We build wood-carving machines and sell them through dealers to makers of furniture legs, balusters and figures.
These customers want a multi-spindle rotary CNC carving machine that makes four equal pieces in one run.

1. Carve four blanks at once, each up to 200 mm in diameter, 1,100 mm long and 25 kg.
2. Each cutter runs at up to 24,000 rpm and meets up to 50 N. Use ER20 collets and 6 mm shanks.
3. Cutter tips must reach the turning axis, and lift 150 mm clear of a full-size blank for loading.
4. Traverse at 18 m/min along and across the bed. Turn the blanks at 30 rpm or more.
5. The four pieces of one run must match within 0.5 mm.
6. Stay within 2.4 m wide, 2.5 m long and 2.2 m high with every axis at its limits. Mass at most 1,100 kg, for dealers' forklifts. Customers' floors are uneven.
7. Supply is 380 V three-phase, 12.5 kW in all. The controls stand in our own cabinet at the machine's left, and its leads must unplug there.
8. Take our stock parts: 100 mm front-mounted chucks (72 mm register, three M8 on an 84 mm circle), Morse taper 2 centres, and NEMA 34 stepper motors (73 mm spigot, 69.6 mm hole square).
9. The cutters must not drop when power fails or the stop button is pressed.
10. It works in wood dust and chips all day. Dealers' fitters must reach the drives with hand tools, without unplugging cables. Dealers add the fence and dust extraction on site.
11. We need 100 machines a year. We weld, cast through a foundry and machine in-house, but none of our mills takes a welded frame as large as this machine's.

**Design reasoning**

**What the cuts and blanks ask**

Four cutters at 50 N make 200 N on the head in any direction. At the rim of a 200 mm blank, 50 N is 5 N m a chuck, or 20 N m for four. The masses below are estimates, still to be weighed: 52 kg for the vertical slide with its spindles, 61 kg for the saddle and 197 kg for the gantry. At 1 m/s² the lengthwise drive needs 310 + 200 = 510 N, and the cross drive 113 + 200 = 313 N.

**Moving the cutters, not the blanks**

A fixed portal over a moving table would be stiffer. But headstock, blanks and tailstocks take about 1.6 m, and a 1.1 m stroke makes that 2.7 m, over the 2.5 m limit. So the blanks stay on the bed and a gantry travels over them.

The blanks lie side by side at 250 mm pitch, 50 mm apart at full size. All four spindles hang on one slide. Four separate slides would allow four different pieces, which nobody asked for, and would add three screws and motors that must agree. The cross travel is 870 mm. The blanks alone need about 200 mm; the rest lets the head shift one pitch either way, so a second cutter can reach a blank.

**A bed that no mill can take**

The bed is welded from S235 tube, 1,500 x 2,000 mm, and is never machined whole. The straight seats are separate bars: two ledges for the gantry rails, two pads for the tailstock rails and two for the headstock. Each is milled loose, levelled on 3 mm of steel-filled epoxy and screwed on.

Each ledge carries a 25 mm rail on top and the rack in a rebate underneath, so one piece sets the mesh. The teeth face down, out of the falling chips. With the head hard over, one side carries about 1.8 kN, 40 mm out from the side beam. That is 73 N m, or 2.9 kN of pull with a 25.5 mm lever from screw to lower edge. One M8 screw at 20 N m clamps with about 12 kN, and there are 17. Their threads sit in a 6.35 mm tube wall, so 20 N m is also the limit for fitters. An M20 screw with a locknut in each foot plate levels the bed. The nut is bought with the screw and isn't drawn. It lifts its corner by up to 29 mm and stands on a loose steel plate, 10 mm thick, that comes with the machine and isn't drawn either.

**Beam and uprights**

The beam is a 152.4 x 241.3 x 6.35 mm tube on supports 1,762 mm apart. The 113 kg head sags it 1,109 x 1,762³ / (48 x 206,000 x 38.3 million) = 0.016 mm. The bed's 76.2 x 152.4 x 4.76 mm tube would sag 0.10 mm, and the cut would follow that curve. Rail and rack pads are welded on, then the beam is stress-relieved and faced; unlike the bed, it is narrow, but our mill must take its 2,000 mm length.

The uprights are sand-cast iron. Ribs, top flange and reducer pad come in one piece, and one pattern serves both sides. Each pair of guide blocks is centred 66 mm ahead of the beam's centre, toward the overhanging head.

**One belt reducer, three times**

A 25 x 5 mm ball screw would need 3,600 rpm for 18 m/min, and at 1.8 m long it whirls near 1,000. A coarse lead would run slowly enough, but two such screws need end bearings in line on a frame I can't mill. Racks win.

An 8.5 N m stepper gives about 4 N m while cutting. Straight onto the 18 mm radius pinion that is 222 N, too little for either axis. An 18 to 90 tooth belt stage gives 4 x 5 x 0.9 / 0.018 = 1,000 N. One unit drives the saddle, and one drives each side of the gantry. Each is a milled aluminium plate with a turned bearing cartridge. Slots and a draw screw set the mesh, and slots in the motor bridge tension the belt.

**The vertical slide**

The slide weighs 510 N. A 25 x 5 mm ball screw on an 8.5 N m stepper gives about 4,500 N against 710 N with the cut. The weight alone would turn the screw with 510 x 0.005 / 6.28 = 0.41 N m, so the motor has a 4 N m spring brake.

The travel is 300 mm. The tips go from 5 mm below the turning axis to 195 mm above a full blank. Each spindle sits in a slit clamp, where it can be slid to bring the four tips to one height.

**Turning four blanks alike**

A stepper straight on each chuck is simplest. But even a 12 N m motor gives only about 6 N m running against the 5 N m needed, and a 1.8° step is 3 mm at the rim. Geared motors, one to a chuck, would work, but one that loses steps spoils its piece.

So one 12 N m stepper turns four 20:1 worm boxes coupled in line. It gives 6 x 20 x 0.7 = 84 N m, or 21 N m a chuck. The driven ends of the second to fourth worms are plain, so their chucks are turned into phase with the first before the couplings are clamped. Taper roller bearings in cast housings take the tailstock's thrust. The gearboxes hang on the chuck shafts, and each flange is tightened where its shaft puts it, so it doesn't strain the bearings.

**Tailstocks on one carriage**

All four tailstocks ride on one plate, which moves 1,267 mm by hand. Each quill has 50 mm of travel for its own blank. With the carriage right back, 1,273 mm is free between jaws and centre.

Four rail clamps of 1,200 N hold the carriage by friction, 4,800 N in all. That isn't enough. A hard turn, 100 N on a handle 36 mm out, is 3.6 N m, and the M12 feed screw makes about 3.6 / (0.2 x 0.012) = 1,500 N of it. Four quills push with 6,000 N, and a carriage that slips back slackens the other blanks until one can fall.

So an M16 lever screw in the plate reaches into a drilled bar, welded to the bed between the rails. It can take the 6,000 N alone. The bar's wall meets it 9.3 mm below the plate, which bends its core with 6,000 x 9.3 / 244 = 229 N/mm², against 400 for class 5.8. The metal between two holes shears with 6,000 / (2 x 7.5 x 4.76) = 84 N/mm², against 135 for S235. The holes are 25 mm apart, half a quill's travel, and the last one leaves 1,250 mm between jaws and centre. The screw goes in first, then the carriage is pushed back against it to take up the play, and then the clamps are closed.

**Bought parts, cables, water and oil**

Rails, blocks, racks, screw, worm boxes, spindles and bearings are catalogue sizes that dealers can get. The cabinet's leads end at three connectors on a box at the left; two water fittings stand outside it. Drag chains carry cables and hoses along each axis. Water passes the four spindles in a row. A spring-piston oiler feeds the saddle and slide blocks and the ball nut; the gantry blocks and chuck bearings have grease nipples.

**Assembly and service**

The bed is welded, coated and set level on its screws, then the seats are bedded and the rails fitted. The headstock stations are built on a bench, trued to the gantry's rails and dowelled. Tailstocks, gantry, saddle and slide follow, then chains and cables.

Each drive cover is in two parts. An inner pan stays on, on the left with the cables through it, and the outer cover slides off after a few screws.

**Check against the brief**

- Blanks: met; 250 mm pitch, 1,250 mm between jaws and centre with the carriage locked, and a lock that doesn't rely on friction. A 25 kg blank and its cut put at most 123 + 50 = 173 N on a centre. That bends the fully advanced quill with 173 x 122 / 1,148 = 18 N/mm² at its keyway, and even S235 bears 235.
- Spindles: met; 24,000 rpm, ER20, 6 mm shanks. All axes exceed the 50 N load case.
- Reach and lift: met; 5 mm past the axis, 195 mm clear.
- Speeds: laid out for 20 m/min and 40 rpm. Steppers lose torque at speed, so this is to be tested.
- Match within 0.5 mm: to be tested; worm play, tip heights and chuck run-out decide it. At the rim 0.5 mm is 17 arc minutes, so the worm boxes must be ordered with less play.
- Space: met; 2,144 mm wide, about 2,220 mm long and 1,925 mm high at the ends of travel, and at most 40 mm higher on its levelling screws.
- Mass: the pieces add up to about 944 kg without the cabinet, which meets 1,100 kg; to be weighed.
- Uneven floor: met; four M20 levelling screws, each with 29 mm of lift.
- Supply: spindles at 8.8 kW output and steppers at about 1.5 kW leave 2.2 kW for losses; to be tested at full load.
- Unplugging at the left: met; three connectors on the box there.
- Stock chucks, centres and motors: met; 72 mm register with three M8 on 84 mm, Morse taper 2, 73 mm spigot with 69.6 mm square.
- No drop: met for the slide. Gantry and saddle have no brakes.
- Dust: wipers on the blocks and covers over the three belt drives, but the cable holes in the pans and the head's shelf and the chucks' line shaft are open. The holes need split seals, the right pan's empty one a plug, and the shaft a cover before release; life to be tested.
- Service without unplugging: met for cables. The head's hood draws back, but an oil line holds it; the line's hole must become a slot open to the hood's front edge.
- Mill limit: met for the bed, which is never machined whole; room for the 2,000 mm ledges and beam is to be confirmed. Shop hours for 100 a year are still to be planned.

The trade-offs are mine. There are no encoders, so a lost step shows only at the next homing. Cutters stand 45 mm out of the collet nut, which limits the depth beside a full-diameter shoulder to 45 mm; the buyer must still say whether that is enough or longer cutters are needed. The carriage's lock screw takes eight turns, and nothing senses whether it is in; without it a blank can fall, so the manual has it checked before each run. That isn't enough: the lock still needs a switch that keeps the drives off until it is in. Its holes leave it 0.75 mm to each side; whether the welded bar lies that true to the rails over its whole length is to be tested. The racks are greased by brush, and the last spindle gets the warmest water.

design.py (build123d, millimetres) builds the pieces and their assembly, and ends with product, the parts list, where each made piece names the folder of its shop programs. Its other words: bodies: what moves as one, the first standing still; joins: how the copies of a body hold; joints: a tree, each at 0 in the pose drawn; stops: copies that meet at the end of a range; loops: pins that close a linkage; couples: gears, screws, belts and cables; cables: drawn only; order: each copy with the way it comes from, and how far; show: about six seconds of the product at work; carries: the load of its use; yearly: how many are made in a year; spec: the ratings, loads, sizes and flows of such a product; drives: what moves each axis; tools: tool points with their payload; tolerances: datums, sizes and fits that matter, by piece. Part 1 of 5:

FILE: design.py
"""Four-spindle rotary CNC carving machine: welded bed, rack-driven gantry and saddle, ball-screw slide, four worm-driven chucks.

The controller has a cabinet of its own and is left out: the cables end at the connectors on the bed.
"""
import functools
import math
from collections import namedtuple

from build123d import *


RIGHT, LEFT, REAR, FRONT, UP, DOWN = (1, 0, 0), (-1, 0, 0), (0, 1, 0), (0, -1, 0), (0, 0, 1), (0, 0, -1)
BOTH = (-1, 1)
CUT = Mode.SUBTRACT

# ---------------------------------------------------------------- holes and patterns

PITCH = {3: 0.5, 4: 0.7, 5: 0.8, 6: 1, 8: 1.25, 10: 1.5, 12: 1.75, 16: 2, 20: 2.5}
TAP_DRILL = {3: 2.5, 4: 3.3, 5: 4.2, 6: 5, 8: 6.8, 10: 8.5, 12: 10.2, 16: 14, 20: 17.5}
CLEARANCE = {3: 3.4, 4: 4.5, 5: 5.5, 6: 6.6, 8: 9, 10: 11}
COUNTERBORE = {5: 10, 6: 11, 8: 15, 10: 18}
DRILL_POINT = 0.3  # height of a 118 degree point, in diameters

# spots: the mouths; out: the face's normal; depth: of the full diameter; sink: depth of the counterbore
Holes = namedtuple("Holes", "kind size spots out d depth thread_depth sink blind")


def tapped(size, spots, out, depth, blind=True):
    return Holes("tapped", size, spots, out, TAP_DRILL[size], depth + 2.5 * PITCH[size] * blind, depth, 0, blind)


def passing(size, spots, out, depth, sink=0):
    return Holes("passing", size, spots, out, CLEARANCE[size], depth, 0, sink, False)


def drilled(d, spots, out, depth):
    return Holes("drilled", d, spots, out, d, depth, 0, 0, False)


def reamed(d, spots, out, depth, blind=False):
    return Holes("reamed", d, spots, out, d - 0.2, depth + 0.55 * blind, depth, 0, blind)


def row(count, pitch):
    return [(k - (count - 1) / 2) * pitch for k in range(count)]


def corners(a, b):
    return [(i * a / 2, j * b / 2) for i in BOTH for j in BOTH]


def polar(radius, degrees):
    return radius * math.cos(math.radians(degrees)), radius * math.sin(math.radians(degrees))


def mirrored(half):
    """A whole outline from its right half."""
    return [*half, *[(-x, y) for x, y in reversed(half)]]


# ---------------------------------------------------------------- stock and bought units

SHEET, PANEL, BEND_R = 1.52, 1.9, 2.5  # sheet gauges
WALL, HEAVY_WALL, TUBE_R = 4.76, 6.35, 10  # tube walls
CAP_T, WASHER_T = 4.76, 1.6
CAST_STOCK, CAST_DRAFT = 3, 1.5
LOOM_HOLE, GROMMET_HOLE = 50, 58
DOWEL_D, DOWEL_L = 8, 24
BEDDING = 3  # the welded bed fits no mill: ledges and pads are machined loose, levelled on steel-filled epoxy and screwed on
CRASH_D, CRASH_L, BUFFER_STUD = 25, 30, 8  # polyurethane buffers of X, Y and Z
CENTRE_HOLE = 4  # 60 degree centre in long shafts
CENTRE_DEPTH = CENTRE_HOLE / 2 / math.tan(math.radians(30))

# Profile guides HGR20 and HGR25: rail width and height, screw, counterbore; block width, length, height, hole pattern, thread depth
Guide = namedtuple("Guide", "w h screw sink block_w block_l height across along deep")
G20 = Guide(20, 17.5, 5, 8.5, 44, 77.5, 30, 32, 36, 6)
G25 = Guide(23, 22, 6, 9, 48, 84, 40, 35, 35, 8)
RAIL_PITCH = 60
STOP_D, STOP_H = 25, 19
PORT_DROP, TOP_PORT, PORT_GAP, GREASE_WAY, OIL_FITTING_H = 6, 35, 1.2, 3, 14  # a block's end port below its top, and its top port from its middle
RAIL_CLAMP, RAIL_CLAMP_SPOTS, LOCK_Z, LOCK_SWING = (60, 24), corners(15, 15), 13.9, (10, 55)  # hand clamp for a 20 mm rail
RAIL_CLAMP_TAPS = [tapped(5, [(x, y, G20.height) for x, y in RAIL_CLAMP_SPOTS], UP, G20.deep, False),
                   tapped(8, [(RAIL_CLAMP[0] / 2, 0, LOCK_Z)], RIGHT, (RAIL_CLAMP[0] - G20.w) / 2, False)]


def rail_spots(length):
    return row(int((length - 50) // RAIL_PITCH) + 1, RAIL_PITCH)


def rail_holes(guide, length):
    return passing(guide.screw, [(0, y, guide.h) for y in rail_spots(length)], UP, guide.h, guide.sink)


def block_taps(guide):
    return tapped(guide.screw, [(x, y, guide.height) for x, y in corners(guide.across, guide.along)], UP, guide.deep, False)


def end_port(guide):
    return tapped(6, [(0, guide.block_l / 2, guide.height - PORT_DROP)], REAR, 7, False)


# NEMA 34 motor face
MOTOR_W, MOTOR_SQUARE, MOTOR_SPIGOT, MOTOR_FLANGE, MOTOR_SHAFT, MOTOR_SHAFT_L = 86, 69.6, 73, 10, 14, 37
MOTOR_L, BRAKE_MOTOR_L, ROTARY_MOTOR_L = 118, 150, 156
MOTOR_SOCKET = (53, 20)  # out from the axis, in from the back
MOTOR_SPOTS = corners(MOTOR_SQUARE, MOTOR_SQUARE)
MOTOR_HOLES = passing(6, [(x, y, MOTOR_FLANGE) for x, y in MOTOR_SPOTS], UP, MOTOR_FLANGE)

# 6004 and 7004 bearings
BEARING_BORE, BEARING_D, BEARING_W, BEARING_LIP = 20, 42, 12, 36
BEARING_SEAT = BEARING_BORE + 0.01  # k5
RETAINER_W, RETAINER_T = 56, 4.76
RETAINER_SPOTS = corners(44, 44)
RETAINER_HOLES = passing(5, [(x, y, RETAINER_T) for x, y in RETAINER_SPOTS], UP, RETAINER_T)

# SN04 inductive switch, 4 mm on steel; its face lies SWITCH_NOSE ahead of its screws, and a screw's head passes it as the flag
SWITCH_W, SWITCH_NOSE, SWITCH_TAIL, SWITCH_GAP, FLAG_D = 18, 28, 7, 1.5, 13
FLAG_AHEAD, FLAG_OUT = SWITCH_NOSE + SWITCH_GAP + FLAG_D / 2, (17.5, 12)  # how far the X and Z flags are screwed out
SWITCH_SPOTS = row(2, 10.5)
SWITCH_HOLES = passing(3, [(x, 0, SWITCH_W) for x in SWITCH_SPOTS], UP, SWITCH_W)

# Drag chain, 25 x 57 inside
LINK_PITCH, LINK_W, LINK_H, LINK_BAR, LINK_TURN, LINK_FIX = 46, 73, 35, 5, 30, 22
LINK_SPOTS, LINK_CLAMPS = row(2, 30), [LINK_FIX + x for x in row(2, 21)]
LINK_HOLES = passing(5, [(LINK_FIX, y, LINK_BAR - LINK_H / 2) for y in LINK_SPOTS], UP, LINK_BAR)
CHAIN_SPAN = LINK_PITCH / math.tan(math.radians(LINK_TURN / 2))
CHAIN_RUNS = {"Y": (8, 11), "X": (6, 6), "Z": (4, 15)}  # links in the fixed and the moving run
# Each lead's place across and above the chain's middle, and its diameter
LAYERS = {(-9.6, 4): ("saddle earth", "gantry earth", "brake", "X switch"), (-4.5, 8): ("spindle 3", "spindle 1", "spindle 2", "Z motor", "right Y motor"),
          (4.5, 8): ("water return", "spindle 4", "water feed", "X motor", "left Y motor"), (9.6, 4): ("slide earth", "Z switch", "right Y switch", "left Y switch", "oil")}
LANES = {lead: (a, b, d) for (b, d), leads in LAYERS.items() for lead, a in zip(leads, row(len(leads), 1.125 * d))}

MODULE, PINION_TEETH, BACKLASH = 1.5, 24, 0.15
PINION_R, TOOTH_PITCH = MODULE * PINION_TEETH / 2, MODULE * math.pi
RACK_W, RACK_BACK, RACK_SCREW = 17, 15.5, 8.7  # back and screws from the pitch line
Y_RACK_L, X_RACK_L = 1800, 970


def rack_spots(length):
    return row(round(length / 125), 125)


def rack_holes(length):
    return passing(5, [(x, RACK_SCREW, RACK_W) for x in rack_spots(length)], UP, RACK_W, 6.5)


# ---------------------------------------------------------------- bed

BED_W, BED_L, BED_H = 1500, 2000, 560
LEG, TUBE, DEEP_TUBE, FLAT_TUBE = 203.2, 76.2, 152.4, 50.8  # inch stock
FOOT_T, FOOT_EAR = 12.7, 168
FOOT_TAP = tapped(20, [(FOOT_EAR - 30, 0, FOOT_T)], UP, FOOT_T, False)
FOOT_VENT = drilled(14, [(0, 0, FOOT_T)], UP, FOOT_T)
LEVELLER_L, LEVELLER_LIFT = 60, 29  # levelling screws, drawn wound up with their tips level with the foot plates; their locknuts and the loose plates under them aren't drawn
LEG_X, SIDE_X = (BED_W - LEG) / 2, (BED_W - TUBE) / 2
CROSS_TOP = BED_H - DEEP_TUBE
TIE_Z, FRONT_TIE_Z = 178, 80  # undersides
HEAD_BEAM = (BED_W - 40, 177.8, 101.6)
HEAD_BEAM_FRONT = BED_L - LEG - HEAD_BEAM[1]
MID_Y = (TUBE + HEAD_BEAM_FRONT) / 2
PANEL_INSET = 12
TAIL_RAIL_X = 217
ARM, ARM_L, ARM_YS = 38.1, 300, (610, 790, 980, 1370, 1750)
TRAY_X, TRAY_W, TRAY_H, TRAY_Y = -948, 86, 50, (870, 1900)
ARM_X = TRAY_X - TRAY_W / 2 + ARM_L / 2
ARM_SPOTS = row(2, 36)
ARM_TAPS = tapped(5, [(TRAY_X - ARM_X + x, 0, ARM / 2) for x in ARM_SPOTS], UP, WALL, False)
ARM_EARTH = tapped(5, [(10, 0, ARM / 2)], UP, WALL, False)

Tube = namedtuple("Tube", "axis size wall")
TUBES = {
    "Leg": Tube("Z", (LEG, LEG, BED_H - FOOT_T - CAP_T), HEAVY_WALL),
    "Side beam": Tube("Y", (TUBE, BED_L - 2 * LEG, DEEP_TUBE), HEAVY_WALL),
    "Side tie": Tube("Y", (TUBE, BED_L - 2 * LEG, TUBE), WALL),
    "Side post": Tube("Z", (TUBE, TUBE, CROSS_TOP - TIE_Z - TUBE), WALL),
    "End beam": Tube("X", (BED_W - 2 * LEG, TUBE, DEEP_TUBE), WALL),
    "Front tie": Tube("X", (BED_W - 2 * LEG, TUBE, TUBE), WALL),
    "Middle beam": Tube("X", (BED_W - 2 * TUBE, TUBE, FLAT_TUBE), WALL),
    "Middle tie": Tube("X", (BED_W - 2 * TUBE, TUBE, TUBE), WALL),
    "Middle post": Tube("Z", (63.5, FLAT_TUBE, CROSS_TOP - FLAT_TUBE - TIE_Z - TUBE), WALL),
    "Headstock beam": Tube("X", HEAD_BEAM, HEAVY_WALL),
    "Rail bearer": Tube("Y", (TUBE, MID_Y - 1.5 * TUBE, FLAT_TUBE), WALL),
    "Tray arm": Tube("X", (ARM_L, ARM, ARM), WALL),
}
SIDE_PANEL_H = CROSS_TOP - TIE_Z - TUBE
PANELS = {
    "Front panel": (BED_W - 2 * LEG, CROSS_TOP - DEEP_TUBE - FRONT_TIE_Z - TUBE),
    "Short side panel": (MID_Y - TUBE / 2 - LEG, SIDE_PANEL_H),
    "Long side panel": (BED_L - LEG - MID_Y - TUBE / 2, SIDE_PANEL_H),
}

# A ledge carries the Y rail on top and the rack in a rebate below, so that one piece sets the mesh
LEDGE, Y_RAIL_X, Y_RAIL_L, Y_RAIL_Z, STOP_INSET = (57.15, BED_L, 38), 790, 1940, 500, 15
LEDGE_X, LEDGE_Z = (BED_W + LEDGE[0]) / 2 + BEDDING, Y_RAIL_Z - LEDGE[2]
REBATE_X, REBATE_Z, LEDGE_SCREW_Z = 787.5, 475, 487.5
SIDE_BEAM_TAPS = tapped(8, [(TUBE / 2, y, LEDGE_SCREW_Z - BED_H + DEEP_TUBE / 2) for y in row(13, 2 * RAIL_PITCH)], RIGHT, HEAVY_WALL, False)
LEG_Z = (FOOT_T + BED_H - CAP_T) / 2
LEG_TAPS = tapped(8, [(LEG / 2, y, LEDGE_SCREW_Z - LEG_Z) for y in row(2, 2 * RAIL_PITCH)], RIGHT, HEAVY_WALL, False)  # the ledge screws are tightened to 20 N m
LEDGE_SCREW_YS = [y for _, y, _ in SIDE_BEAM_TAPS.spots] + [at + y for at in row(2, BED_L - LEG) for _, y, _ in LEG_TAPS.spots]
Y_STOP, Y_STOP_X, Y_STOP_SPAN = (25.4, 70, 34.925), 767.5, 1746
Y_STOP_FEET = passing(8, [(0, 6 + y, 0) for y in row(2, 30)], DOWN, Y_STOP[2])
LEDGE_HOLES = [passing(8, [(LEDGE[0] / 2, y, LEDGE_SCREW_Z - LEDGE_Z) for y in LEDGE_SCREW_YS], RIGHT, LEDGE[0], 8.5),
               tapped(6, [(Y_RAIL_X - LEDGE_X, y, LEDGE[2]) for y in rail_spots(Y_RAIL_L)], UP, 15),
               tapped(10, [(Y_RAIL_X - LEDGE_X, y, LEDGE[2]) for y in row(2, BED_L - 2 * STOP_INSET)], UP, 14),
               tapped(5, [(REBATE_X - LEDGE_X, y, REBATE_Z - RACK_BACK + RACK_SCREW - LEDGE_Z) for y in rack_spots(Y_RACK_L)], RIGHT, 9),
               tapped(8, [(Y_STOP_X - LEDGE_X, s * (Y_STOP_SPAN / 2 + y), 0) for s in BOTH for _, y, _ in Y_STOP_FEET.spots], DOWN, 18)]

TAIL_RAIL_L, TAIL_PAD, PAD_SINK = 1470, (38.1, 1530, 12), 6.5
TAIL_RAIL_Y, TAIL_RAIL_Z = TAIL_PAD[1] / 2, CROSS_TOP + BEDDING + TAIL_PAD[2]
TAIL_STOP_SPOTS, BEARER_YS = row(2, TAIL_PAD[1] - 2 * STOP_INSET), [MID_Y + y for y in row(2, MID_Y - TUBE / 2)]
BEARER_TAPS = tapped(6, [(0, y - 52, FLAT_TUBE / 2) for y in row(6, 2 * RAIL_PITCH)], UP, WALL, False)  # between the rail's screws
TAIL_PAD_HOLES = [passing(6, [(0, at + y - TAIL_RAIL_Y, TAIL_PAD[2]) for at in BEARER_YS for _, y, _ in BEARER_TAPS.spots], UP, TAIL_PAD[2], PAD_SINK),
                  tapped(5, [(0, y, TAIL_PAD[2]) for y in rail_spots(TAIL_RAIL_L)], UP, TAIL_PAD[2], False),
                  tapped(10, [(0, y, TAIL_PAD[2]) for y in TAIL_STOP_SPOTS], UP, TAIL_PAD[2], False)]

# Folded sheet: the outside of its section, with the metal to the left of the line; the plane of that section; width; thickness
Fold = namedtuple("Fold", "line plane width t")
TRAY_MID = sum(TRAY_Y) / 2
Y_TRAY = Fold([(-TRAY_W / 2, TRAY_H), (-TRAY_W / 2, 0), (TRAY_W / 2, 0), (TRAY_W / 2, TRAY_H)], Plane.XZ, TRAY_Y[1] - TRAY_Y[0], PANEL)

BOX_W, BOX_L, BOX_H, BOX_LIP = 150, 280, 76, 20
BOX_X, BOX_Y = TRAY_X - TRAY_W / 2 + BOX_W / 2, (ARM_YS[0] + ARM_YS[1]) / 2
BOX = Fold(mirrored([(BOX_LIP - BOX_L / 2, BOX_H), (-BOX_L / 2, BOX_H), (-BOX_L / 2, 0)]), Plane.YZ, BOX_W, SHEET)
GASKET_T, LID_GAP, LID_SKIRT = 3, 2, 15
LID_HALF, LID_TOP = BOX_W / 2 + BEND_R + 2 * SHEET, BOX_H + LID_GAP + SHEET
LID = Fold(mirrored([(LID_HALF, LID_TOP - LID_SKIRT), (LID_HALF, LID_TOP)]), Plane.XZ, BOX_L, SHEET)
LID_SPOTS = corners(BOX_W - 40, BOX_L - BOX_LIP - 4)
LID_HOLES = passing(5, [(x, y, LID_TOP) for x, y in LID_SPOTS], UP, SHEET)
BOX_FEET = passing(5, [(TRAY_X - BOX_X + x, y - BOX_Y, SHEET) for y in ARM_YS[:2] for x in ARM_SPOTS], UP, SHEET)
# Heavy-duty connector sizes 10B and 16B: flange, panel cut-out, screws
Socket = namedtuple("Socket", "flange window holes")
SOCKET_T, SOCKET_BACK = 4, 16
B10, B16 = (Socket((w, 43), (window, 36), passing(4, [(x, y, SOCKET_T) for x, y in corners(w - 10, 32)], UP, SOCKET_T)) for w, window in ((93, 66), (113, 86)))
SOCKET_X, SPINDLE_SOCKET_Y, SIGNAL_X, SIGNAL_D, SIGNAL_BACK, ENTRY_X = -18, -30, 52, 16, 12, -26
# The entry plate grips each lead in a hole of its own: across, above, diameter
ENTRY_LANES = {lead: at for lead, at in LANES.items() if lead.split()[0] not in ("water", "oil")} | {"A motor": LANES["water return"], "A switch": (-13.5, 9.6, 4), "bed earth": (-18, 9.6, 4)}
ENTRY = {lead: (1.35 * a, 1.4 * b, d) for lead, (a, b, d) in ENTRY_LANES.items()}
# The water joints stand outside the box, on a tray arm
WATER_BRACKET, WATER_X, BULKHEAD_D, BULKHEAD_BACK = (64, 50, 3.04), -795, 14, 18
WATER_HOLES = drilled(BULKHEAD_D + 0.4, [(x, 7, WATER_BRACKET[2]) for x in row(2, 30)], UP, WATER_BRACKET[2])
CLINCH_D, STANDOFF_D, STANDOFF_H = 6.4, 4.2, 8
BOARD, BOARD_AT, BOARD_SPOTS = (62, 104, 1.6), (38, 0), corners(52, 94)
BOARD_HOLES = drilled(3.2, [(x, y, BOARD[2]) for x, y in BOARD_SPOTS], UP, BOARD[2])
BOARD_INLET, BOARD_PLUGS = (9, -38), [(-8, 9 + y) for y in row(6, 12)]
EARTH_BAR, EARTH_X, EARTH_WAYS = (12, 136, 8), -8, row(16, 6.5)  # one earth conductor to a way
EARTH_FEET = passing(5, [(0, y, EARTH_BAR[2]) for y in row(2, 122)], UP, EARTH_BAR[2])

# ---------------------------------------------------------------- belt reducer, three alike: origin on the pinion axis, plate on z = 0, motor toward +y

RACK_SEAT = -48.5  # the face that the rack is screwed to
BELT_PITCH, BELT_W, BELT_T, BELT_Z, MOTOR_TEETH, WHEEL_TEETH, BELT_CENTRES = 5, 20, 1.2, 30, 18, 90, 126.8
REDUCER_W, REDUCER_Y, REDUCER_T = 177.8, (-52, 174), 12.7
REDUCER_SPOTS, SLOT_PLAY = [(x, y) for x in row(2, 150) for y in (-38, 62)], 5
BRIDGE_IN, BRIDGE_WALL, BRIDGE_W, BRIDGE_H, BRIDGE_TOP, BRIDGE_FOOT = 92, 7, 152.4, 54, 10, 9
BRIDGE_SPOTS = corners(130, 56)
BRIDGE_SECTION = mirrored([(BRIDGE_IN / 2, BRIDGE_H - BRIDGE_TOP), (BRIDGE_IN / 2, 0), (BRIDGE_W / 2, 0), (BRIDGE_W / 2, BRIDGE_FOOT),
                           (BRIDGE_IN / 2 + BRIDGE_WALL, BRIDGE_FOOT), (BRIDGE_IN / 2 + BRIDGE_WALL, BRIDGE_H)])
BRIDGE_TAPS = tapped(6, [(x, y, BRIDGE_H) for x, y in MOTOR_SPOTS], UP, BRIDGE_TOP, False)
REDUCER_HOLES = [tapped(5, [(x, y, REDUCER_T) for x, y in RETAINER_SPOTS], UP, REDUCER_T, False),
                 tapped(6, [(x, BELT_CENTRES + y, REDUCER_T) for x, y in BRIDGE_SPOTS], UP, REDUCER_T, False),
                 tapped(6, [(0, REDUCER_Y[1], REDUCER_T / 2)], REAR, 16)]
MESH_BLOCK = (50, 15.875, 15.875)
MESH_Y = REDUCER_Y[1] + 3 + MESH_BLOCK[1] / 2
MESH_FEET = passing(6, [(x, 0, MESH_BLOCK[2]) for x in row(2, 32)], UP, MESH_BLOCK[2])
MESH_DRAW = passing(6, [(0, MESH_BLOCK[1] / 2, REDUCER_T / 2)], REAR, MESH_BLOCK[1])
CARTRIDGE_D, CARTRIDGE_ROOM, CARTRIDGE_END, CARTRIDGE_TOP = 52, 58, -30, 18
SHIM = 0.5  # peeled at assembly until the retainer clamps the outer rings
PINION_BEARINGS = (-27.5, CARTRIDGE_TOP - SHIM - BEARING_W)
SPACER_L = PINION_BEARINGS[1] - PINION_BEARINGS[0] - BEARING_W
INNER_SPACER, OUTER_SPACER = (20.2, 25), (37, 41.8)
PINION_Z, PULLEY_Z, SEAT_D = (RACK_SEAT + 0.5, RACK_SEAT + RACK_W), (PINION_BEARINGS[1] + BEARING_W, BELT_Z + BELT_W + 2), 17
PINION_SEAT = SEAT_D + 0.04  # the pinion is shrunk on and holds 60 N m by friction; its key only backs that up
KEY, KEY_SUNK, PINION_KEY, PULLEY_KEY = 5, 3, (sum(PINION_Z) / 2, 14), (sum(PULLEY_Z) / 2, 28)  # each key's middle and length
PULLEY_HUB_END = BELT_Z + BELT_W + 12
PULLEY_TAP = tapped(6, [(0, 15, PULLEY_HUB_END - 5)], REAR, 9, False)
SHAFT_ENDS = (PINION_Z[0] + 0.5, PULLEY_Z[1] - 1)

# Turned outlines are (diameter, z)
CARTRIDGE_OUT = [(CARTRIDGE_D - 2, CARTRIDGE_END), (CARTRIDGE_D - 0.04, CARTRIDGE_END + 1), (CARTRIDGE_D - 0.04, REDUCER_T), (74, REDUCER_T), (74, CARTRIDGE_TOP)]
CARTRIDGE_IN = [(BEARING_D + 1, CARTRIDGE_TOP), (BEARING_D, CARTRIDGE_TOP - 0.5), (BEARING_D, PINION_BEARINGS[0]), (BEARING_LIP, PINION_BEARINGS[0]), (BEARING_LIP, CARTRIDGE_END)]
CARTRIDGE_HOLES = passing(5, [(x, y, CARTRIDGE_TOP) for x, y in RETAINER_SPOTS], UP, CARTRIDGE_TOP - REDUCER_T)
PINION_SHAFT = [(SEAT_D - 1, SHAFT_ENDS[0]), (PINION_SEAT, SHAFT_ENDS[0] + 0.5), (PINION_SEAT, PINION_Z[1]), (24.5, PINION_Z[1]),
                (24.5, PINION_BEARINGS[0]), (BEARING_SEAT, PINION_BEARINGS[0]), (BEARING_SEAT, PULLEY_Z[0] - 1.3), (BEARING_BORE - 1, PULLEY_Z[0] - 0.8),
                (SEAT_D - 0.02, PULLEY_Z[0] - 0.8), (SEAT_D - 0.02, SHAFT_ENDS[1] - 0.5), (SEAT_D - 1, SHAFT_ENDS[1])]
PINION_SHAFT_TAPS = [tapped(6, [(0, 0, SHAFT_ENDS[0])], DOWN, 12), tapped(6, [(0, 0, SHAFT_ENDS[1])], UP, 12)]


def reducer_taps(y, z):
    """What a reducer needs in a carrier z thick, its pinion at (0, y)."""
    return [tapped(8, [(a, y + b, z) for a, b in REDUCER_SPOTS], UP, z, False), tapped(6, [(a, y + MESH_Y, z) for a, _, _ in MESH_FEET.spots], UP, z, False)]


# ---------------------------------------------------------------- gantry; an upright has its origin on the pinion axis, y up and z outward

GANTRY_Y, Y_RANGE = BED_L / 2 - 15 * TOOTH_PITCH, (-635, 920)
PINION_HEIGHT = REBATE_Z - RACK_BACK - PINION_R
Y_STOP_TAP = tapped(6, [(0, -Y_STOP[1] / 2, PINION_HEIGHT - LEDGE_Z + Y_STOP[2])], FRONT, 11)
STRIKER, STRIKER_AHEAD, GROOVE_PLAY = (50.8, 25.4, 62), 70, 0.2  # it meets the Y buffers before a block or pinion nears an end
STRIKER_FEET = passing(8, [(x, 0, STRIKER[2]) for x in row(2, 28)], UP, STRIKER[2], 28)
BEAM_L, BEAM_D, BEAM_H, BEAM_Z = 2000, 152.4, 241.3, 796
BEAM_MID, BEAM_TOP, BEAM_FRONT, BEAM_BACK = BEAM_Z + BEAM_H / 2, BEAM_Z + BEAM_H, GANTRY_Y - BEAM_D / 2, GANTRY_Y + BEAM_D / 2
TUBES["Gantry beam"] = Tube("X", (BEAM_L - 2 * CAP_T, BEAM_D, BEAM_H), HEAVY_WALL)

WEB_T, PAD_T, RIB_T, UPRIGHT_FLANGE, UPRIGHT_HALF, UPRIGHT_OUT, GROOVE = 17, 20, 14, 34, 265, 138, 2
UPRIGHT_X = REBATE_X - RACK_SEAT - PAD_T
SEAT = (130, 216, 17)
SEAT_X, SEAT_SPOTS, SEAT_DOWELS = UPRIGHT_X + SEAT[0] / 2, corners(90, 186), row(2, 186)
SEAT_HOLES = [passing(10, [(x, y, SEAT[2]) for x, y in SEAT_SPOTS], UP, SEAT[2], 10.5), reamed(DOWEL_D, [(0, y, 0) for y in SEAT_DOWELS], DOWN, SEAT[2])]
UPRIGHT_TOP = BEAM_Z - SEAT[2] - PINION_HEIGHT
UPRIGHT_KNEE, UPRIGHT_SHOULDER, UPRIGHT_HIP, UPRIGHT_APRON = (SEAT[1] / 2, 316), (220, 190), 94, (102, -56.5)
PAD_Y = (REDUCER_Y[0], MESH_Y + 10)
FOOT_BAR, Y_BLOCK_SPAN, FOOT_PITCH = (53, 392, 34), 264, 66
FOOT_BAR_X, FOOT_BAR_Y, FOOT_BAR_Z = UPRIGHT_X + GROOVE - FOOT_BAR[0] / 2, GANTRY_Y - FOOT_PITCH, Y_RAIL_Z + G25.height
GROOVE_Y = (FOOT_BAR_Z - PINION_HEIGHT - 2, FOOT_BAR_Z - PINION_HEIGHT + FOOT_BAR[2])
Y_SWITCH_Z = 19  # the front end stop's screw is its flag
FOOT_BAR_HOLES = [passing(6, [(Y_RAIL_X - FOOT_BAR_X + x, at + y, FOOT_BAR[2]) for at in row(2, Y_BLOCK_SPAN) for x, y in corners(G25.across, G25.along)], UP, FOOT_BAR[2], 11),
                  passing(10, [(-FOOT_BAR[0] / 2, k * FOOT_PITCH, FOOT_BAR[2] / 2) for k in (-2, -1, 1, 2)], LEFT, FOOT_BAR[0], 18),
                  *[tapped(3, [(Y_RAIL_X - FOOT_BAR_X + x, s * FOOT_BAR[1] / 2, Y_SWITCH_Z) for x in SWITCH_SPOTS], (0, s, 0), 9) for s in BOTH]]
GREASE_TAPS = tapped(6, [(Y_RAIL_X - FOOT_BAR_X, y, FOOT_BAR[2]) for y in row(2, Y_BLOCK_SPAN - 2 * TOP_PORT)], UP, 7)
GREASE_WAYS = drilled(GREASE_WAY, GREASE_TAPS.spots, UP, FOOT_BAR[2])
COVER_SCREWS, SHROUD_SCREWS = [(y, 9.5) for y in (112, 172)], [(x, UPRIGHT_TOP - UPRIGHT_FLANGE / 2) for x in row(2, 130)]
UPRIGHT_EARTH = tapped(5, [(160, 150, WEB_T)], UP, 11)
UPRIGHT_HOLES = [*reducer_taps(0, PAD_T),
                 tapped(10, [(x, GROOVE_Y[1] - FOOT_BAR[2] / 2, GROOVE) for x in row(7, FOOT_PITCH)], DOWN, PAD_T - GROOVE, False),
                 tapped(10, [(y, UPRIGHT_TOP, SEAT[0] / 2 + x) for x, y in SEAT_SPOTS], REAR, 21),
                 reamed(DOWEL_D, [(y, UPRIGHT_TOP, SEAT[0] / 2) for y in SEAT_DOWELS], REAR, 14, True),
                 drilled(LOOM_HOLE, [(0, UPRIGHT_TOP, SEAT[0] / 2)], REAR, UPRIGHT_FLANGE + 2),
                 *[tapped(5, [(s * UPRIGHT_HALF, y, z) for y, z in COVER_SCREWS], (s, 0, 0), 11) for s in BOTH],
                 tapped(5, [(x, y, UPRIGHT_OUT) for x, y in SHROUD_SCREWS], UP, 11), UPRIGHT_EARTH,
                 tapped(8, [(s * STRIKER_AHEAD + x, 0, GROOVE) for s in BOTH for x, _, _ in STRIKER_FEET.spots], DOWN, PAD_T - GROOVE, False)]

COVER_TOP, COVER_WAIST, COVER_BOTTOM = (z - PINION_HEIGHT for z in (640, 475, 352))
COVER_OUT, COVER_STEP, SHROUD_OUT = 256, 91, UPRIGHT_OUT + SHEET
COVER_LINE = [(COVER_TOP, 0), (COVER_TOP, COVER_OUT - 13), (COVER_TOP - 13, COVER_OUT), (COVER_WAIST + 28, COVER_OUT), (COVER_WAIST, COVER_OUT - 40),
              (COVER_WAIST, COVER_STEP), (COVER_BOTTOM, COVER_STEP), (COVER_BOTTOM, 0)]
# The pan stays on with the cables in it; the cover slides off outward between its ends
PAN_LAP = (COVER_OUT - 68, COVER_OUT - 42)
DRIVE_PAN = Fold([(COVER_WAIST, PAN_LAP[1]), *COVER_LINE[5:]], Plane.YZ, 2 * UPRIGHT_HALF, SHEET)
DRIVE_COVER = Fold([*COVER_LINE[:4], *[(COVER_WAIST + SHEET, z) for z in (COVER_LINE[4][1], PAN_LAP[0])]], Plane.YZ, DRIVE_PAN.width - 1, SHEET)
PAN_HOLES = passing(5, [(x, COVER_WAIST, sum(PAN_LAP) / 2) for x in row(2, 400)], FRONT, SHEET)
SHROUD_LINE = [(230, COVER_TOP - SHEET), (113, 324), (113, BEAM_Z - 1.5 - PINION_HEIGHT)]
SHROUD_CHEEK = Fold(SHROUD_LINE, Plane.XY, SHROUD_OUT - SHEET, SHEET)
COVER_LOOM = (105, -TRAY_X - UPRIGHT_X)
Y_CHAIN_Z, Y_CHAIN_END = TIE_Z + PANEL + LINK_H / 2, GANTRY_Y - 30
Y_BRACKET_X = -UPRIGHT_X - COVER_STEP
Y_BRACKET = Fold([(-72, 0), (0, 0), (0, 55)], Plane.XZ, 44, 3.04)
Y_BRACKET_HOLES = passing(5, [(TRAY_X - Y_BRACKET_X + x, 0, Y_BRACKET.t) for x in LINK_SPOTS], UP, Y_BRACKET.t)

X_RAIL_L, X_RAIL_SPAN, X_TRAVEL = 1570, 196, 870
X_PAD = (25.4, X_RAIL_L, 9)
X_PAD_TAPS = tapped(5, [(0, y, X_PAD[2]) for y in rail_spots(X_RAIL_L)], UP, X_PAD[2], False)
RACK_PAD = (X_RACK_L, 12.7, 7.5)
RACK_PAD_TAPS = tapped(5, [(x, 0, RACK_PAD[2]) for x in rack_spots(X_RACK_L)], UP, RACK_PAD[2], False)
HEAD_W, HEAD_X = 490, 5 * TOOTH_PITCH
X_STOP, X_STOP_T, BUFFER_Z = (50.8, 55, 50.8), 7.938, 37
X_STOP_X, X_STOP_Y = (X_TRAVEL + HEAD_W) / 2 + 15 + CRASH_L + X_STOP_T, BEAM_FRONT + 38
X_STOP_FEET = passing(6, [(30 + x, y, X_STOP_T) for x, y in corners(22, 34)], UP, X_STOP_T)
X_STOP_TAP = tapped(6, [(0, 0, BUFFER_Z)], LEFT, X_STOP_T, False)

# ---------------------------------------------------------------- saddle and slide; y = 0 on the face that each piece is screwed by

SADDLE_Y, SADDLE_Z, SADDLE_H = BEAM_FRONT - X_PAD[2] - G20.height, 785, 585
SADDLE_WEB, SADDLE_PAD, SADDLE_SEAT, SEAT_FROM, SKIM = 16, 20, 52, 190, 0.5
SADDLE_RIBS = (66, 92, 116, 150)
X_BLOCK_SPAN = 300
Z_RAIL_X, Z_RAIL_L, Z_RAIL_Z, Z_RANGE = 212, 580, SADDLE_Z + SADDLE_H / 2, (-120, 180)
Z_RAIL_Y = SADDLE_Y - SADDLE_SEAT
SHELF = (HEAD_W, 318, 25.4)
SHELF_TOP = BEAM_TOP + RACK_PAD[2] - RACK_SEAT
SHELF_Z, SHELF_SCREWS, X_PINION = SHELF_TOP - SHELF[2], [s * x for s in BOTH for x in (79, 133, 172)], 84
X_SWITCH = (-205, 29)
X_FLAG = tapped(8, [(X_SWITCH[0] - (X_TRAVEL + FLAG_D) / 2, SADDLE_Y + X_SWITCH[1] + FLAG_AHEAD - GANTRY_Y, BEAM_H / 2)], UP, HEAVY_WALL, False)
X_CHAIN_END, X_CHAIN_Y, SHELF_LOOM = -100, 258, -170

Z_BLOCK, Z_AXIS = (107.95, 59.5, 36), 32  # bearing blocks, which also take the Z buffers
Z_SCREW_Y = SADDLE_Y - SADDLE_PAD - Z_AXIS
Z_FIXED, Z_FLOATING, FLOAT = 1256, 808, 1
Z_POCKET = Z_BLOCK[2] - 2 * BEARING_W - SHIM
Z_BLOCK_SPOTS = corners(70, 18)
Z_BLOCK_HOLES = [passing(6, [(x, Z_AXIS - Z_BLOCK[1], Z_BLOCK[2] / 2 + z) for x, z in Z_BLOCK_SPOTS], FRONT, Z_BLOCK[1], 24),
                 tapped(5, [(x, y, Z_BLOCK[2]) for x, y in RETAINER_SPOTS], UP, 13)]
Z_LEAD, Z_SCREW_D, Z_SCREW_TOP, Z_COUPLING_Z = 5, 25, 1340, 1342
Z_MOTOR_PLATE, Z_MOTOR_NOSE = (200, 101.6, 12.7), (88, 79)  # its nose's width and root
Z_MOTOR_Z, Z_SWITCH = SADDLE_Z + SADDLE_H + Z_MOTOR_PLATE[2], (93, -66)
Z_MOTOR_FEET = [(s * x, -SADDLE_WEB / 2) for s in BOTH for x in (55, 82)]
Z_MOTOR_HOLES = [passing(6, [(x, y, Z_MOTOR_PLATE[2]) for x, y in Z_MOTOR_FEET], UP, Z_MOTOR_PLATE[2]),
                 tapped(6, [(x, Z_SCREW_Y - SADDLE_Y + y, Z_MOTOR_PLATE[2]) for x, y in MOTOR_SPOTS], UP, Z_MOTOR_PLATE[2], False),
                 tapped(3, [(Z_SWITCH[0], Z_SWITCH[1] + y, Z_MOTOR_PLATE[2]) for y in SWITCH_SPOTS], UP, Z_MOTOR_PLATE[2], False)]
Z_CHAIN_Z, POST_Z = 1570, 1310
POST = (60, Z_CHAIN_Z + LINK_FIX + 12 - POST_Z, 6.35)
POST_FEET = passing(6, [(x, 30 + y, POST[2]) for x, y in corners(36, 32)], UP, POST[2])
POST_HOLES = tapped(5, [(x, Z_CHAIN_Z + LINK_FIX - POST_Z, POST[2]) for x in LINK_SPOTS], UP, POST[2], False)
OILER, OILER_AT, SLIDE_OILER_AT, OILER_SPOTS, OILER_PORTS = (80, 20, 14), (-137, 1330), (-120, 1135), row(2, 66), row(5, 10)
OILER_HOLES = passing(5, [(x, 0, OILER[2]) for x in OILER_SPOTS], UP, OILER[2])
SADDLE_HOLES = [passing(5, [(at + x, -SADDLE_WEB, BEAM_MID - SADDLE_Z + up + z) for at, up in corners(X_BLOCK_SPAN, X_RAIL_SPAN) for x, z in corners(G20.along, G20.across)], FRONT, SADDLE_WEB, 5.4),
                passing(8, [(x, -SADDLE_WEB, SHELF_Z + SHELF[2] / 2 - SADDLE_Z) for x in SHELF_SCREWS], FRONT, SADDLE_WEB),
                tapped(5, [(s * Z_RAIL_X, -SADDLE_SEAT, Z_RAIL_Z - SADDLE_Z + z) for s in BOTH for z in rail_spots(Z_RAIL_L)], FRONT, 13),
                tapped(6, [(x, 0, at - SADDLE_Z + Z_BLOCK[2] / 2 + z) for at in (Z_FIXED, Z_FLOATING) for x, z in Z_BLOCK_SPOTS]
                       + [(x, 0, POST_Z - SADDLE_Z + z) for x, z, _ in POST_FEET.spots], REAR, SADDLE_PAD, False),
                tapped(5, [(OILER_AT[0] + x, 0, OILER_AT[1] - SADDLE_Z) for x in OILER_SPOTS], REAR, SADDLE_WEB, False),
                tapped(6, [(x, y, SADDLE_H) for x, y in Z_MOTOR_FEET], UP, 15)]

CAP_FRONT, CAP_LOW, CAP_TOP, CAP_BACK = -124, 1306 - SHELF_TOP, 1542 - SHELF_TOP, SHELF[1]  # from the shelf's top front edge
CAP_SEAM = -3  # the cap lifts off, and the hood draws back from the Z chain
HEAD_CAP = Fold([(CAP_SEAM - 1, CAP_TOP), (CAP_FRONT + 30, CAP_TOP), (CAP_FRONT, CAP_TOP - 22), (CAP_FRONT, CAP_LOW)], Plane.YZ, HEAD_W, SHEET)
HEAD_HOOD = Fold([(CAP_BACK, 1), (CAP_BACK, CAP_TOP - 60), (CAP_BACK - 60, CAP_TOP), (CAP_SEAM, CAP_TOP)], Plane.YZ, HEAD_W, SHEET)
HOOD_SKIRT = [(CAP_SEAM, 1), (96, 1), (120, -23), (CAP_BACK, -23)]
HOOD_SCREWS, CAP_SCREWS = [(y, -SHELF[2] / 2) for y in (135, 300)], [(-42, CAP_LOW + z) for z in (10, 44)]
HOOD_OIL_HOLE, OIL_HOLE = (20, 1410 - SHELF_TOP), 10
HOOD_REST, HOOD_REST_Y = Fold([(0, 15), (0, 0), (15, 0)], Plane.XZ, 260, SHEET), 160  # the hood lies on the shelf while its screws are out
PUMP_X, PUMP_OUTLET = -170, 30
PUMP_HOLES = passing(5, [(x, 0, 3) for x in row(2, 80)], UP, 3)
SADDLE_HOLES += [tapped(5, [(s * HEAD_W / 2, y, SHELF_TOP - SADDLE_Z + z) for y, z in CAP_SCREWS], (s, 0, 0), 11) for s in BOTH]

SLIDE_PLAY = 5  # to each side of the cap
SLIDE, SLIDE_Z, SLIDE_Y = (HEAD_W - 2 * SLIDE_PLAY, 18, 358), 831, Z_RAIL_Y - G20.height
SLIDE_NOTCH = (Z_MOTOR_NOSE[0] + 8, 21)  # clears the motor plate with the buffers squeezed
SLIDE_FRONT, Z_GUIDES = SLIDE_Y - SLIDE[1], (980, 1130)
Z_CHAIN_Y = SADDLE_Y + POST[2] + LINK_H / 2
Z_CHAIN_FIX = Z_CHAIN_Z + (CHAIN_RUNS["Z"][0] - CHAIN_RUNS["Z"][1] + 1) * LINK_PITCH - LINK_FIX
CHAIN_BLOCK = (25.4, 106, SLIDE_FRONT - (Z_CHAIN_Y - CHAIN_SPAN + LINK_H / 2))
CHAIN_BLOCK_SPOTS = row(2, 88)
CHAIN_BLOCK_HOLES = [passing(6, [(0, y, CHAIN_BLOCK[2]) for y in CHAIN_BLOCK_SPOTS], UP, CHAIN_BLOCK[2], 12), tapped(5, [(0, y, CHAIN_BLOCK[2]) for y in LINK_SPOTS], UP, 13)]
X_CHAIN_FIX = X_CHAIN_END + LINK_PITCH - LINK_FIX
SHELF_EARTH = tapped(5, [(SHELF_LOOM, 190, SHELF[2])], UP, 13)
X_OIL_X, LEAD_WAY_Y = 225, 9  # two oil lines and the X switch's lead drop through the shelf
SHELF_HOLES = [*reducer_taps(X_PINION, SHELF[2]), drilled(12, [(x, LEAD_WAY_Y, SHELF[2]) for x in (-X_OIL_X, X_SWITCH[0], X_OIL_X)], UP, SHELF[2]),
               tapped(6, [(X_CHAIN_FIX, X_CHAIN_Y + y, SHELF[2]) for y in CHAIN_BLOCK_SPOTS], UP, SHELF[2], False),
               tapped(3, [(X_SWITCH[0] + x, X_SWITCH[1], 0) for x in SWITCH_SPOTS], DOWN, 9),
               tapped(8, [(x, 0, SHELF[2] / 2) for x in SHELF_SCREWS], FRONT, 17),
               *[tapped(5, [(s * HEAD_W / 2, y, SHELF[2] + z) for y, z in HOOD_SCREWS], (s, 0, 0), 11) for s in BOTH],
               tapped(5, [(PUMP_X + x, SHELF[1], SHELF[2] / 2) for x, _, _ in PUMP_HOLES.spots], REAR, 11), SHELF_EARTH]

X_CHAIN_Z = SHELF_Z - CHAIN_BLOCK[2] - LINK_H / 2 - CHAIN_SPAN
X_TRAY_X, X_TRAY_Z = 200, X_CHAIN_Z - LINK_H / 2 - PANEL
X_TRAY_MID = SADDLE_Y + X_CHAIN_Y - BEAM_BACK
X_TRAY = Fold([(0, 75), (0, 0), (X_TRAY_MID + TRAY_W / 2, 0), (X_TRAY_MID + TRAY_W / 2, 30)], Plane.YZ, 620, PANEL)
X_TRAY_FEET = passing(5, [(x, PANEL, 58) for x in row(4, 190)], REAR, PANEL)
BEAM_LOOM_X = HEAD_X + X_CHAIN_END - 85
BEAM_HOLES = [drilled(LOOM_HOLE, [(s * SEAT_X, 0, -BEAM_H / 2) for s in BOTH], DOWN, HEAVY_WALL),
              drilled(LOOM_HOLE, [(BEAM_LOOM_X, BEAM_D / 2, X_CHAIN_Z - BEAM_MID)], REAR, HEAVY_WALL),
              tapped(6, [(s * (X_STOP_X - x), X_STOP_Y - GANTRY_Y + y, BEAM_H / 2) for s in BOTH for x, y, _ in X_STOP_FEET.spots], UP, HEAVY_WALL, False),
              tapped(5, [(X_TRAY_X + x, BEAM_D / 2, X_TRAY_Z + z - BEAM_MID) for x, _, z in X_TRAY_FEET.spots], REAR, HEAVY_WALL, False), X_FLAG]

# SFU2505 ball nut, DIN 69051 flange
NUT_D, NUT_FLANGE, NUT_SPOTS = 40, 10, [polar(25.5, a + b) for a in (0, 180) for b in (-45, 0, 45)]
NUT_FLANGE_D, NUT_PORT_ANGLE = 62, 202.5
NUT_PORT = tapped(6, [(*polar(NUT_FLANGE_D / 2, NUT_PORT_ANGLE), -NUT_FLANGE / 2)], (*polar(1, NUT_PORT_ANGLE), 0), 7, False)
NUT_HOUSING, NUT_Z, NUT_FEET, Z_BUFFERS = (110, 56, 44), 998, corners(64, 24), [(x, 12) for x in row(2, 85)]
NUT_SHIM = 1  # peeled at assembly until the nut runs in line with the bearings
NUT_SEAT = NUT_SHIM - G20.height
NUT_HOLES = passing(6, [(x, y, -NUT_FLANGE) for x, y in NUT_SPOTS], DOWN, NUT_FLANGE)
NUT_HOUSING_HOLES = [tapped(6, [(x, y, 0) for x, y in NUT_SPOTS], DOWN, 12), tapped(8, [(x, NUT_SEAT, NUT_HOUSING[2] / 2 + z) for x, z in NUT_FEET], FRONT, 17),
                     tapped(6, [(x, y, NUT_HOUSING[2]) for x, y in Z_BUFFERS], UP, 11), tapped(6, [(x, y, 0) for x, y in Z_BUFFERS], DOWN, 11)]

STATIONS, A_Z = row(4, 250), 540
BAR, BAR_SLOTS = (1160, 50, 122), row(2, 70)
BAR_Y, BAR_Z = SLIDE_FRONT - BAR[1] / 2, SLIDE_Z + BAR[2] / 2
SLOT_MOUTH, SLOT_LIP, SLOT_W, SLOT_DEPTH = 8.5, 4.5, 17, 13.5  # T-slot for M8 slot nuts
SLIDE_EARTH = tapped(5, [(-70, -SLIDE[1], 190)], FRONT, 13)
Z_FLAG = tapped(8, [(Z_SWITCH[0] + FLAG_AHEAD, 0, SLIDE[2] - 10)], REAR, SLIDE[1], False)
SLIDE_OIL_WAY = drilled(OIL_HOLE, [(-80, -SLIDE[1], 260)], FRONT, SLIDE[1])
SLIDE_HOLES = [passing(5, [(s * Z_RAIL_X + x, -SLIDE[1], at - SLIDE_Z + z) for s in BOTH for at in Z_GUIDES for x, z in corners(G20.across, G20.along)], FRONT, SLIDE[1], 7.4),
               passing(8, [(x, -SLIDE[1], NUT_Z + NUT_HOUSING[2] / 2 - SLIDE_Z + z) for x, z in NUT_FEET], FRONT, SLIDE[1], 8.5),
               passing(8, [(x, -SLIDE[1], BAR[2] / 2 + z) for x in (-165, -80, 80, 165) for z in BAR_SLOTS], FRONT, SLIDE[1]),
               tapped(6, [(x, -SLIDE[1], Z_CHAIN_FIX - SLIDE_Z) for x in CHAIN_BLOCK_SPOTS], FRONT, SLIDE[1], False), SLIDE_EARTH, Z_FLAG, SLIDE_OIL_WAY,
               tapped(5, [(SLIDE_OILER_AT[0] + x, 0, SLIDE_OILER_AT[1] - SLIDE_Z) for x in OILER_SPOTS], REAR, 13)]
DUCT, DUCT_WALL = (BAR[0], 46, 30), 2
DUCT_HOLES = passing(5, [(x, 0, DUCT_WALL) for x in row(5, 270)], UP, DUCT_WALL)
DUCT_LANES, DUCT_BEND = (-15, -6, 5, 14), 32  # two for cables, two for hoses
HOSE_SWING = (-100, -55, -110, 50)  # how far aside each spindle's loops land
BAR_TAPS = tapped(5, [(x, 0, BAR[2] / 2) for x, _, _ in DUCT_HOLES.spots], UP, 11)

SPINDLE_D, SPINDLE_L, SPINDLE_Z, COLLET_END, CUTTER_D, CUTTER_OUT = 80, 213, 752, -52, 6, 45
COLLET, NOSE_THREAD = [(16, 0), (21, 4), (21, 7), (14.2, 31.5)], 25  # ER20, DIN 6499
SPINDLE_PLUG, SPINDLE_PLUG_H, SPINDLE_FITTINGS, FITTING_H = (0, -16), 30, [(x, 12) for x in row(2, 44)], 18
CLAMP_W, CLAMP_H, CLAMP_BACK, CLAMP_FOOT, CLAMP_R, CLAMP_EAR, CLAMP_SLIT, CLAMP_Z = 150, 120, 58, 14, 48, (57, -22), 2, 820
SPINDLE_Y = SLIDE_FRONT - BAR[1] - CLAMP_BACK
CLAMP_FEET = passing(8, [(x, CLAMP_BACK, BAR_Z - CLAMP_Z + z) for x in row(2, 132) for z in BAR_SLOTS], REAR, CLAMP_FOOT)
PINCH_SPOTS = [(49, CLAMP_EAR[1], CLAMP_H / 2 + z) for z in row(3, 40)]
PINCH_HOLES = [tapped(6, PINCH_SPOTS, FRONT, 37), passing(6, PINCH_SPOTS, FRONT, -CLAMP_EAR[1] - CLAMP_SLIT / 2)]
PINCH_L, PINCH_LEVERS = 35, (-115, 0, -90, -50)  # the middle pinch screw has a lever; how each handle stands, from +x upward

# ---------------------------------------------------------------- headstock; shaft and housing have z = 0 at the housing's front face, the flange at its own, +z to the rear, and the housing its foot at +y

HOUSING_Y, HOUSING_L, HOUSING_H, HOUSING_EAR = 1612, 59, 95, (170, 18)  # bearing housing
FLANGE_T, FLANGE_BORE, FLANGE_RECESS, FLANGE_SPOTS = 17, 56, 4, corners(84, 84)
CASE_W, CASE_L, CASE_UP, CASE_DOWN, CASE_R, CASE_SPIGOT, WORM_DROP, WORM_RATIO, CASE_FEET = 120, 87, 60, 84, 10, 70, 50, 20, corners(80, 70)  # NMRV050
CASE_Y, CASE_FLANGE, WORM_END, WHEEL_BORE = HOUSING_Y + HOUSING_L + FLANGE_T + CASE_L / 2, 80, 122, 25
CASE_FOOT, CASE_FACE_SPOTS = 7, [polar(42.5, 45 + 90 * k) for k in range(4)]
CASE_HOLES = drilled(8.5, [(x, y, CASE_FOOT - CASE_DOWN) for x, y in CASE_FEET], UP, CASE_FOOT)
CASE_FACE_TAPS = tapped(8, [(x, -CASE_L / 2, z) for x, z in CASE_FACE_SPOTS], FRONT, 14, False)
CASE_MOTOR_TAPS = tapped(6, [(-CASE_FLANGE, y, z - WORM_DROP) for y, z in MOTOR_SPOTS], LEFT, 12, False)
# A gearbox hangs on its shaft with its feet in the air; its flange has no register in the housing, and is tightened where the shaft puts it
FLANGE_HOLES = [passing(8, [(x, y, 0) for x, y in CASE_FACE_SPOTS], DOWN, FLANGE_T, 8.5), tapped(8, [(x, y, 0) for x, y in FLANGE_SPOTS], DOWN, FLANGE_T, False)]
TAPER_BORE, TAPER_D, TAPER_W, TAPER_ZS, RAW_BORE, SEAL_BORE = 30, 55, 17, (9, 42), 45, 38  # 32006 bearings
CUP_SEAT, CONE_SEAT, SLIDING_SEAT = TAPER_D - 0.04, TAPER_BORE + 0.03, TAPER_BORE - 0.01  # the locknut slides the rear cone
CLIP_T, CLIP_GROOVE, CLIP_GROOVE_W = 2, 58, 2.15  # DIN 472
CLIP_GROOVES = (TAPER_ZS[0] + TAPER_W + CLIP_T - CLIP_GROOVE_W, TAPER_ZS[1] - CLIP_T)
CHUCK_D, CHUCK_L, CHUCK_RECESS, CHUCK_SPOTS, CHUCK_SEAT = 100, 55, 72, [polar(42, a) for a in (90, 210, 330)], -17  # K11-100, DIN 6350 mount

CHUCK_HOLES = passing(8, [(x, y, -CHUCK_L) for x, y in CHUCK_SPOTS], DOWN, CHUCK_L, 16)
HOME_FLAT, A_FLAG_Z, A_FLAG_H = 1, -10, 8  # the head of a screw on a flat of the first shaft's flange is the flag of the switch below it
A_FLAG = tapped(8, [(CHUCK_D / 2 - HOME_FLAT, 0, A_FLAG_Z)], RIGHT, 14)
A_SWITCH_Y = CHUCK_D / 2 - HOME_FLAT + A_FLAG_H + SWITCH_GAP + SWITCH_NOSE
HOUSING_FEET = passing(8, [(x, HOUSING_H - HOUSING_EAR[1], HOUSING_L / 2 + z) for x, z in corners(142, 35)], FRONT, HOUSING_EAR[1], 2.5)
HOUSING_DOWELS = reamed(DOWEL_D, [(x, HOUSING_H, HOUSING_L / 2) for x, _, _ in HOUSING_FEET.spots[::2]], REAR, HOUSING_EAR[1])
HOUSING_TIES = passing(8, [(x, y, 0) for x, y in FLANGE_SPOTS], DOWN, HOUSING_L, 14)
HOUSING_GREASE_WAY = passing(6, [(0, -CASE_UP, 34)], FRONT, CASE_UP - TAPER_D / 2 + 1, 2)._replace(d=TAP_DRILL[6])
HOUSING_NIPPLE = tapped(6, [(x, y + HOUSING_GREASE_WAY.sink, z) for x, y, z in HOUSING_GREASE_WAY.spots], FRONT, 7)
HOUSING_SWITCH_TAPS = tapped(3, [(x, A_SWITCH_Y, 0) for x in SWITCH_SPOTS], DOWN, 9)
CHUCK_THREAD = (TAPER_ZS[1] + TAPER_W - 2, 70)
CHUCK_SHAFT = [(CHUCK_RECESS - 1, CHUCK_SEAT - 3), (CHUCK_RECESS - 0.03, CHUCK_SEAT - 2.5), (CHUCK_RECESS - 0.03, CHUCK_SEAT), (CHUCK_D, CHUCK_SEAT),
               (CHUCK_D, -3), (SEAL_BORE, -3), (SEAL_BORE, TAPER_ZS[0] - 1.5), (SEAL_BORE - 1.5, TAPER_ZS[0]), (CONE_SEAT, TAPER_ZS[0]),
               (CONE_SEAT, TAPER_ZS[0] + TAPER_W), (SLIDING_SEAT, TAPER_ZS[0] + TAPER_W + 1), (SLIDING_SEAT, CHUCK_THREAD[0] - 1), (TAPER_BORE, CHUCK_THREAD[0]),
               (TAPER_BORE, CHUCK_THREAD[1] - 1), (TAPER_BORE - 2, CHUCK_THREAD[1]), (WHEEL_BORE - 0.03, CHUCK_THREAD[1]), (WHEEL_BORE - 0.03, 139), (WHEEL_BORE - 2, 140)]
WHEEL_KEY, WHEEL_KEY_Z, WHEEL_KEY_SUNK = (8, 7, 40), 112, 4
CHUCK_SHAFT_TAPS = tapped(8, [(x, s * y, CHUCK_SEAT) for s in BOTH for x, y in CHUCK_SPOTS], DOWN, 14, False)  # the chuck is clocked for least run-out
HEAD_PLATE, HEAD_PLATE_Y = (920, 177.8, 22), 1700
HEAD_PLATE_Z, HEAD_PAD_YS, HEAD_BOLTS, HEAD_DOWEL = A_Z - HOUSING_H - HEAD_PLATE[2], (1643, 1773), row(3, 250), 275
HEAD_PAD, HEAD_BEAM_Y = (1320, 25.4, HEAD_PLATE_Z - BEDDING - CROSS_TOP), HEAD_BEAM_FRONT + HEAD_BEAM[1] / 2
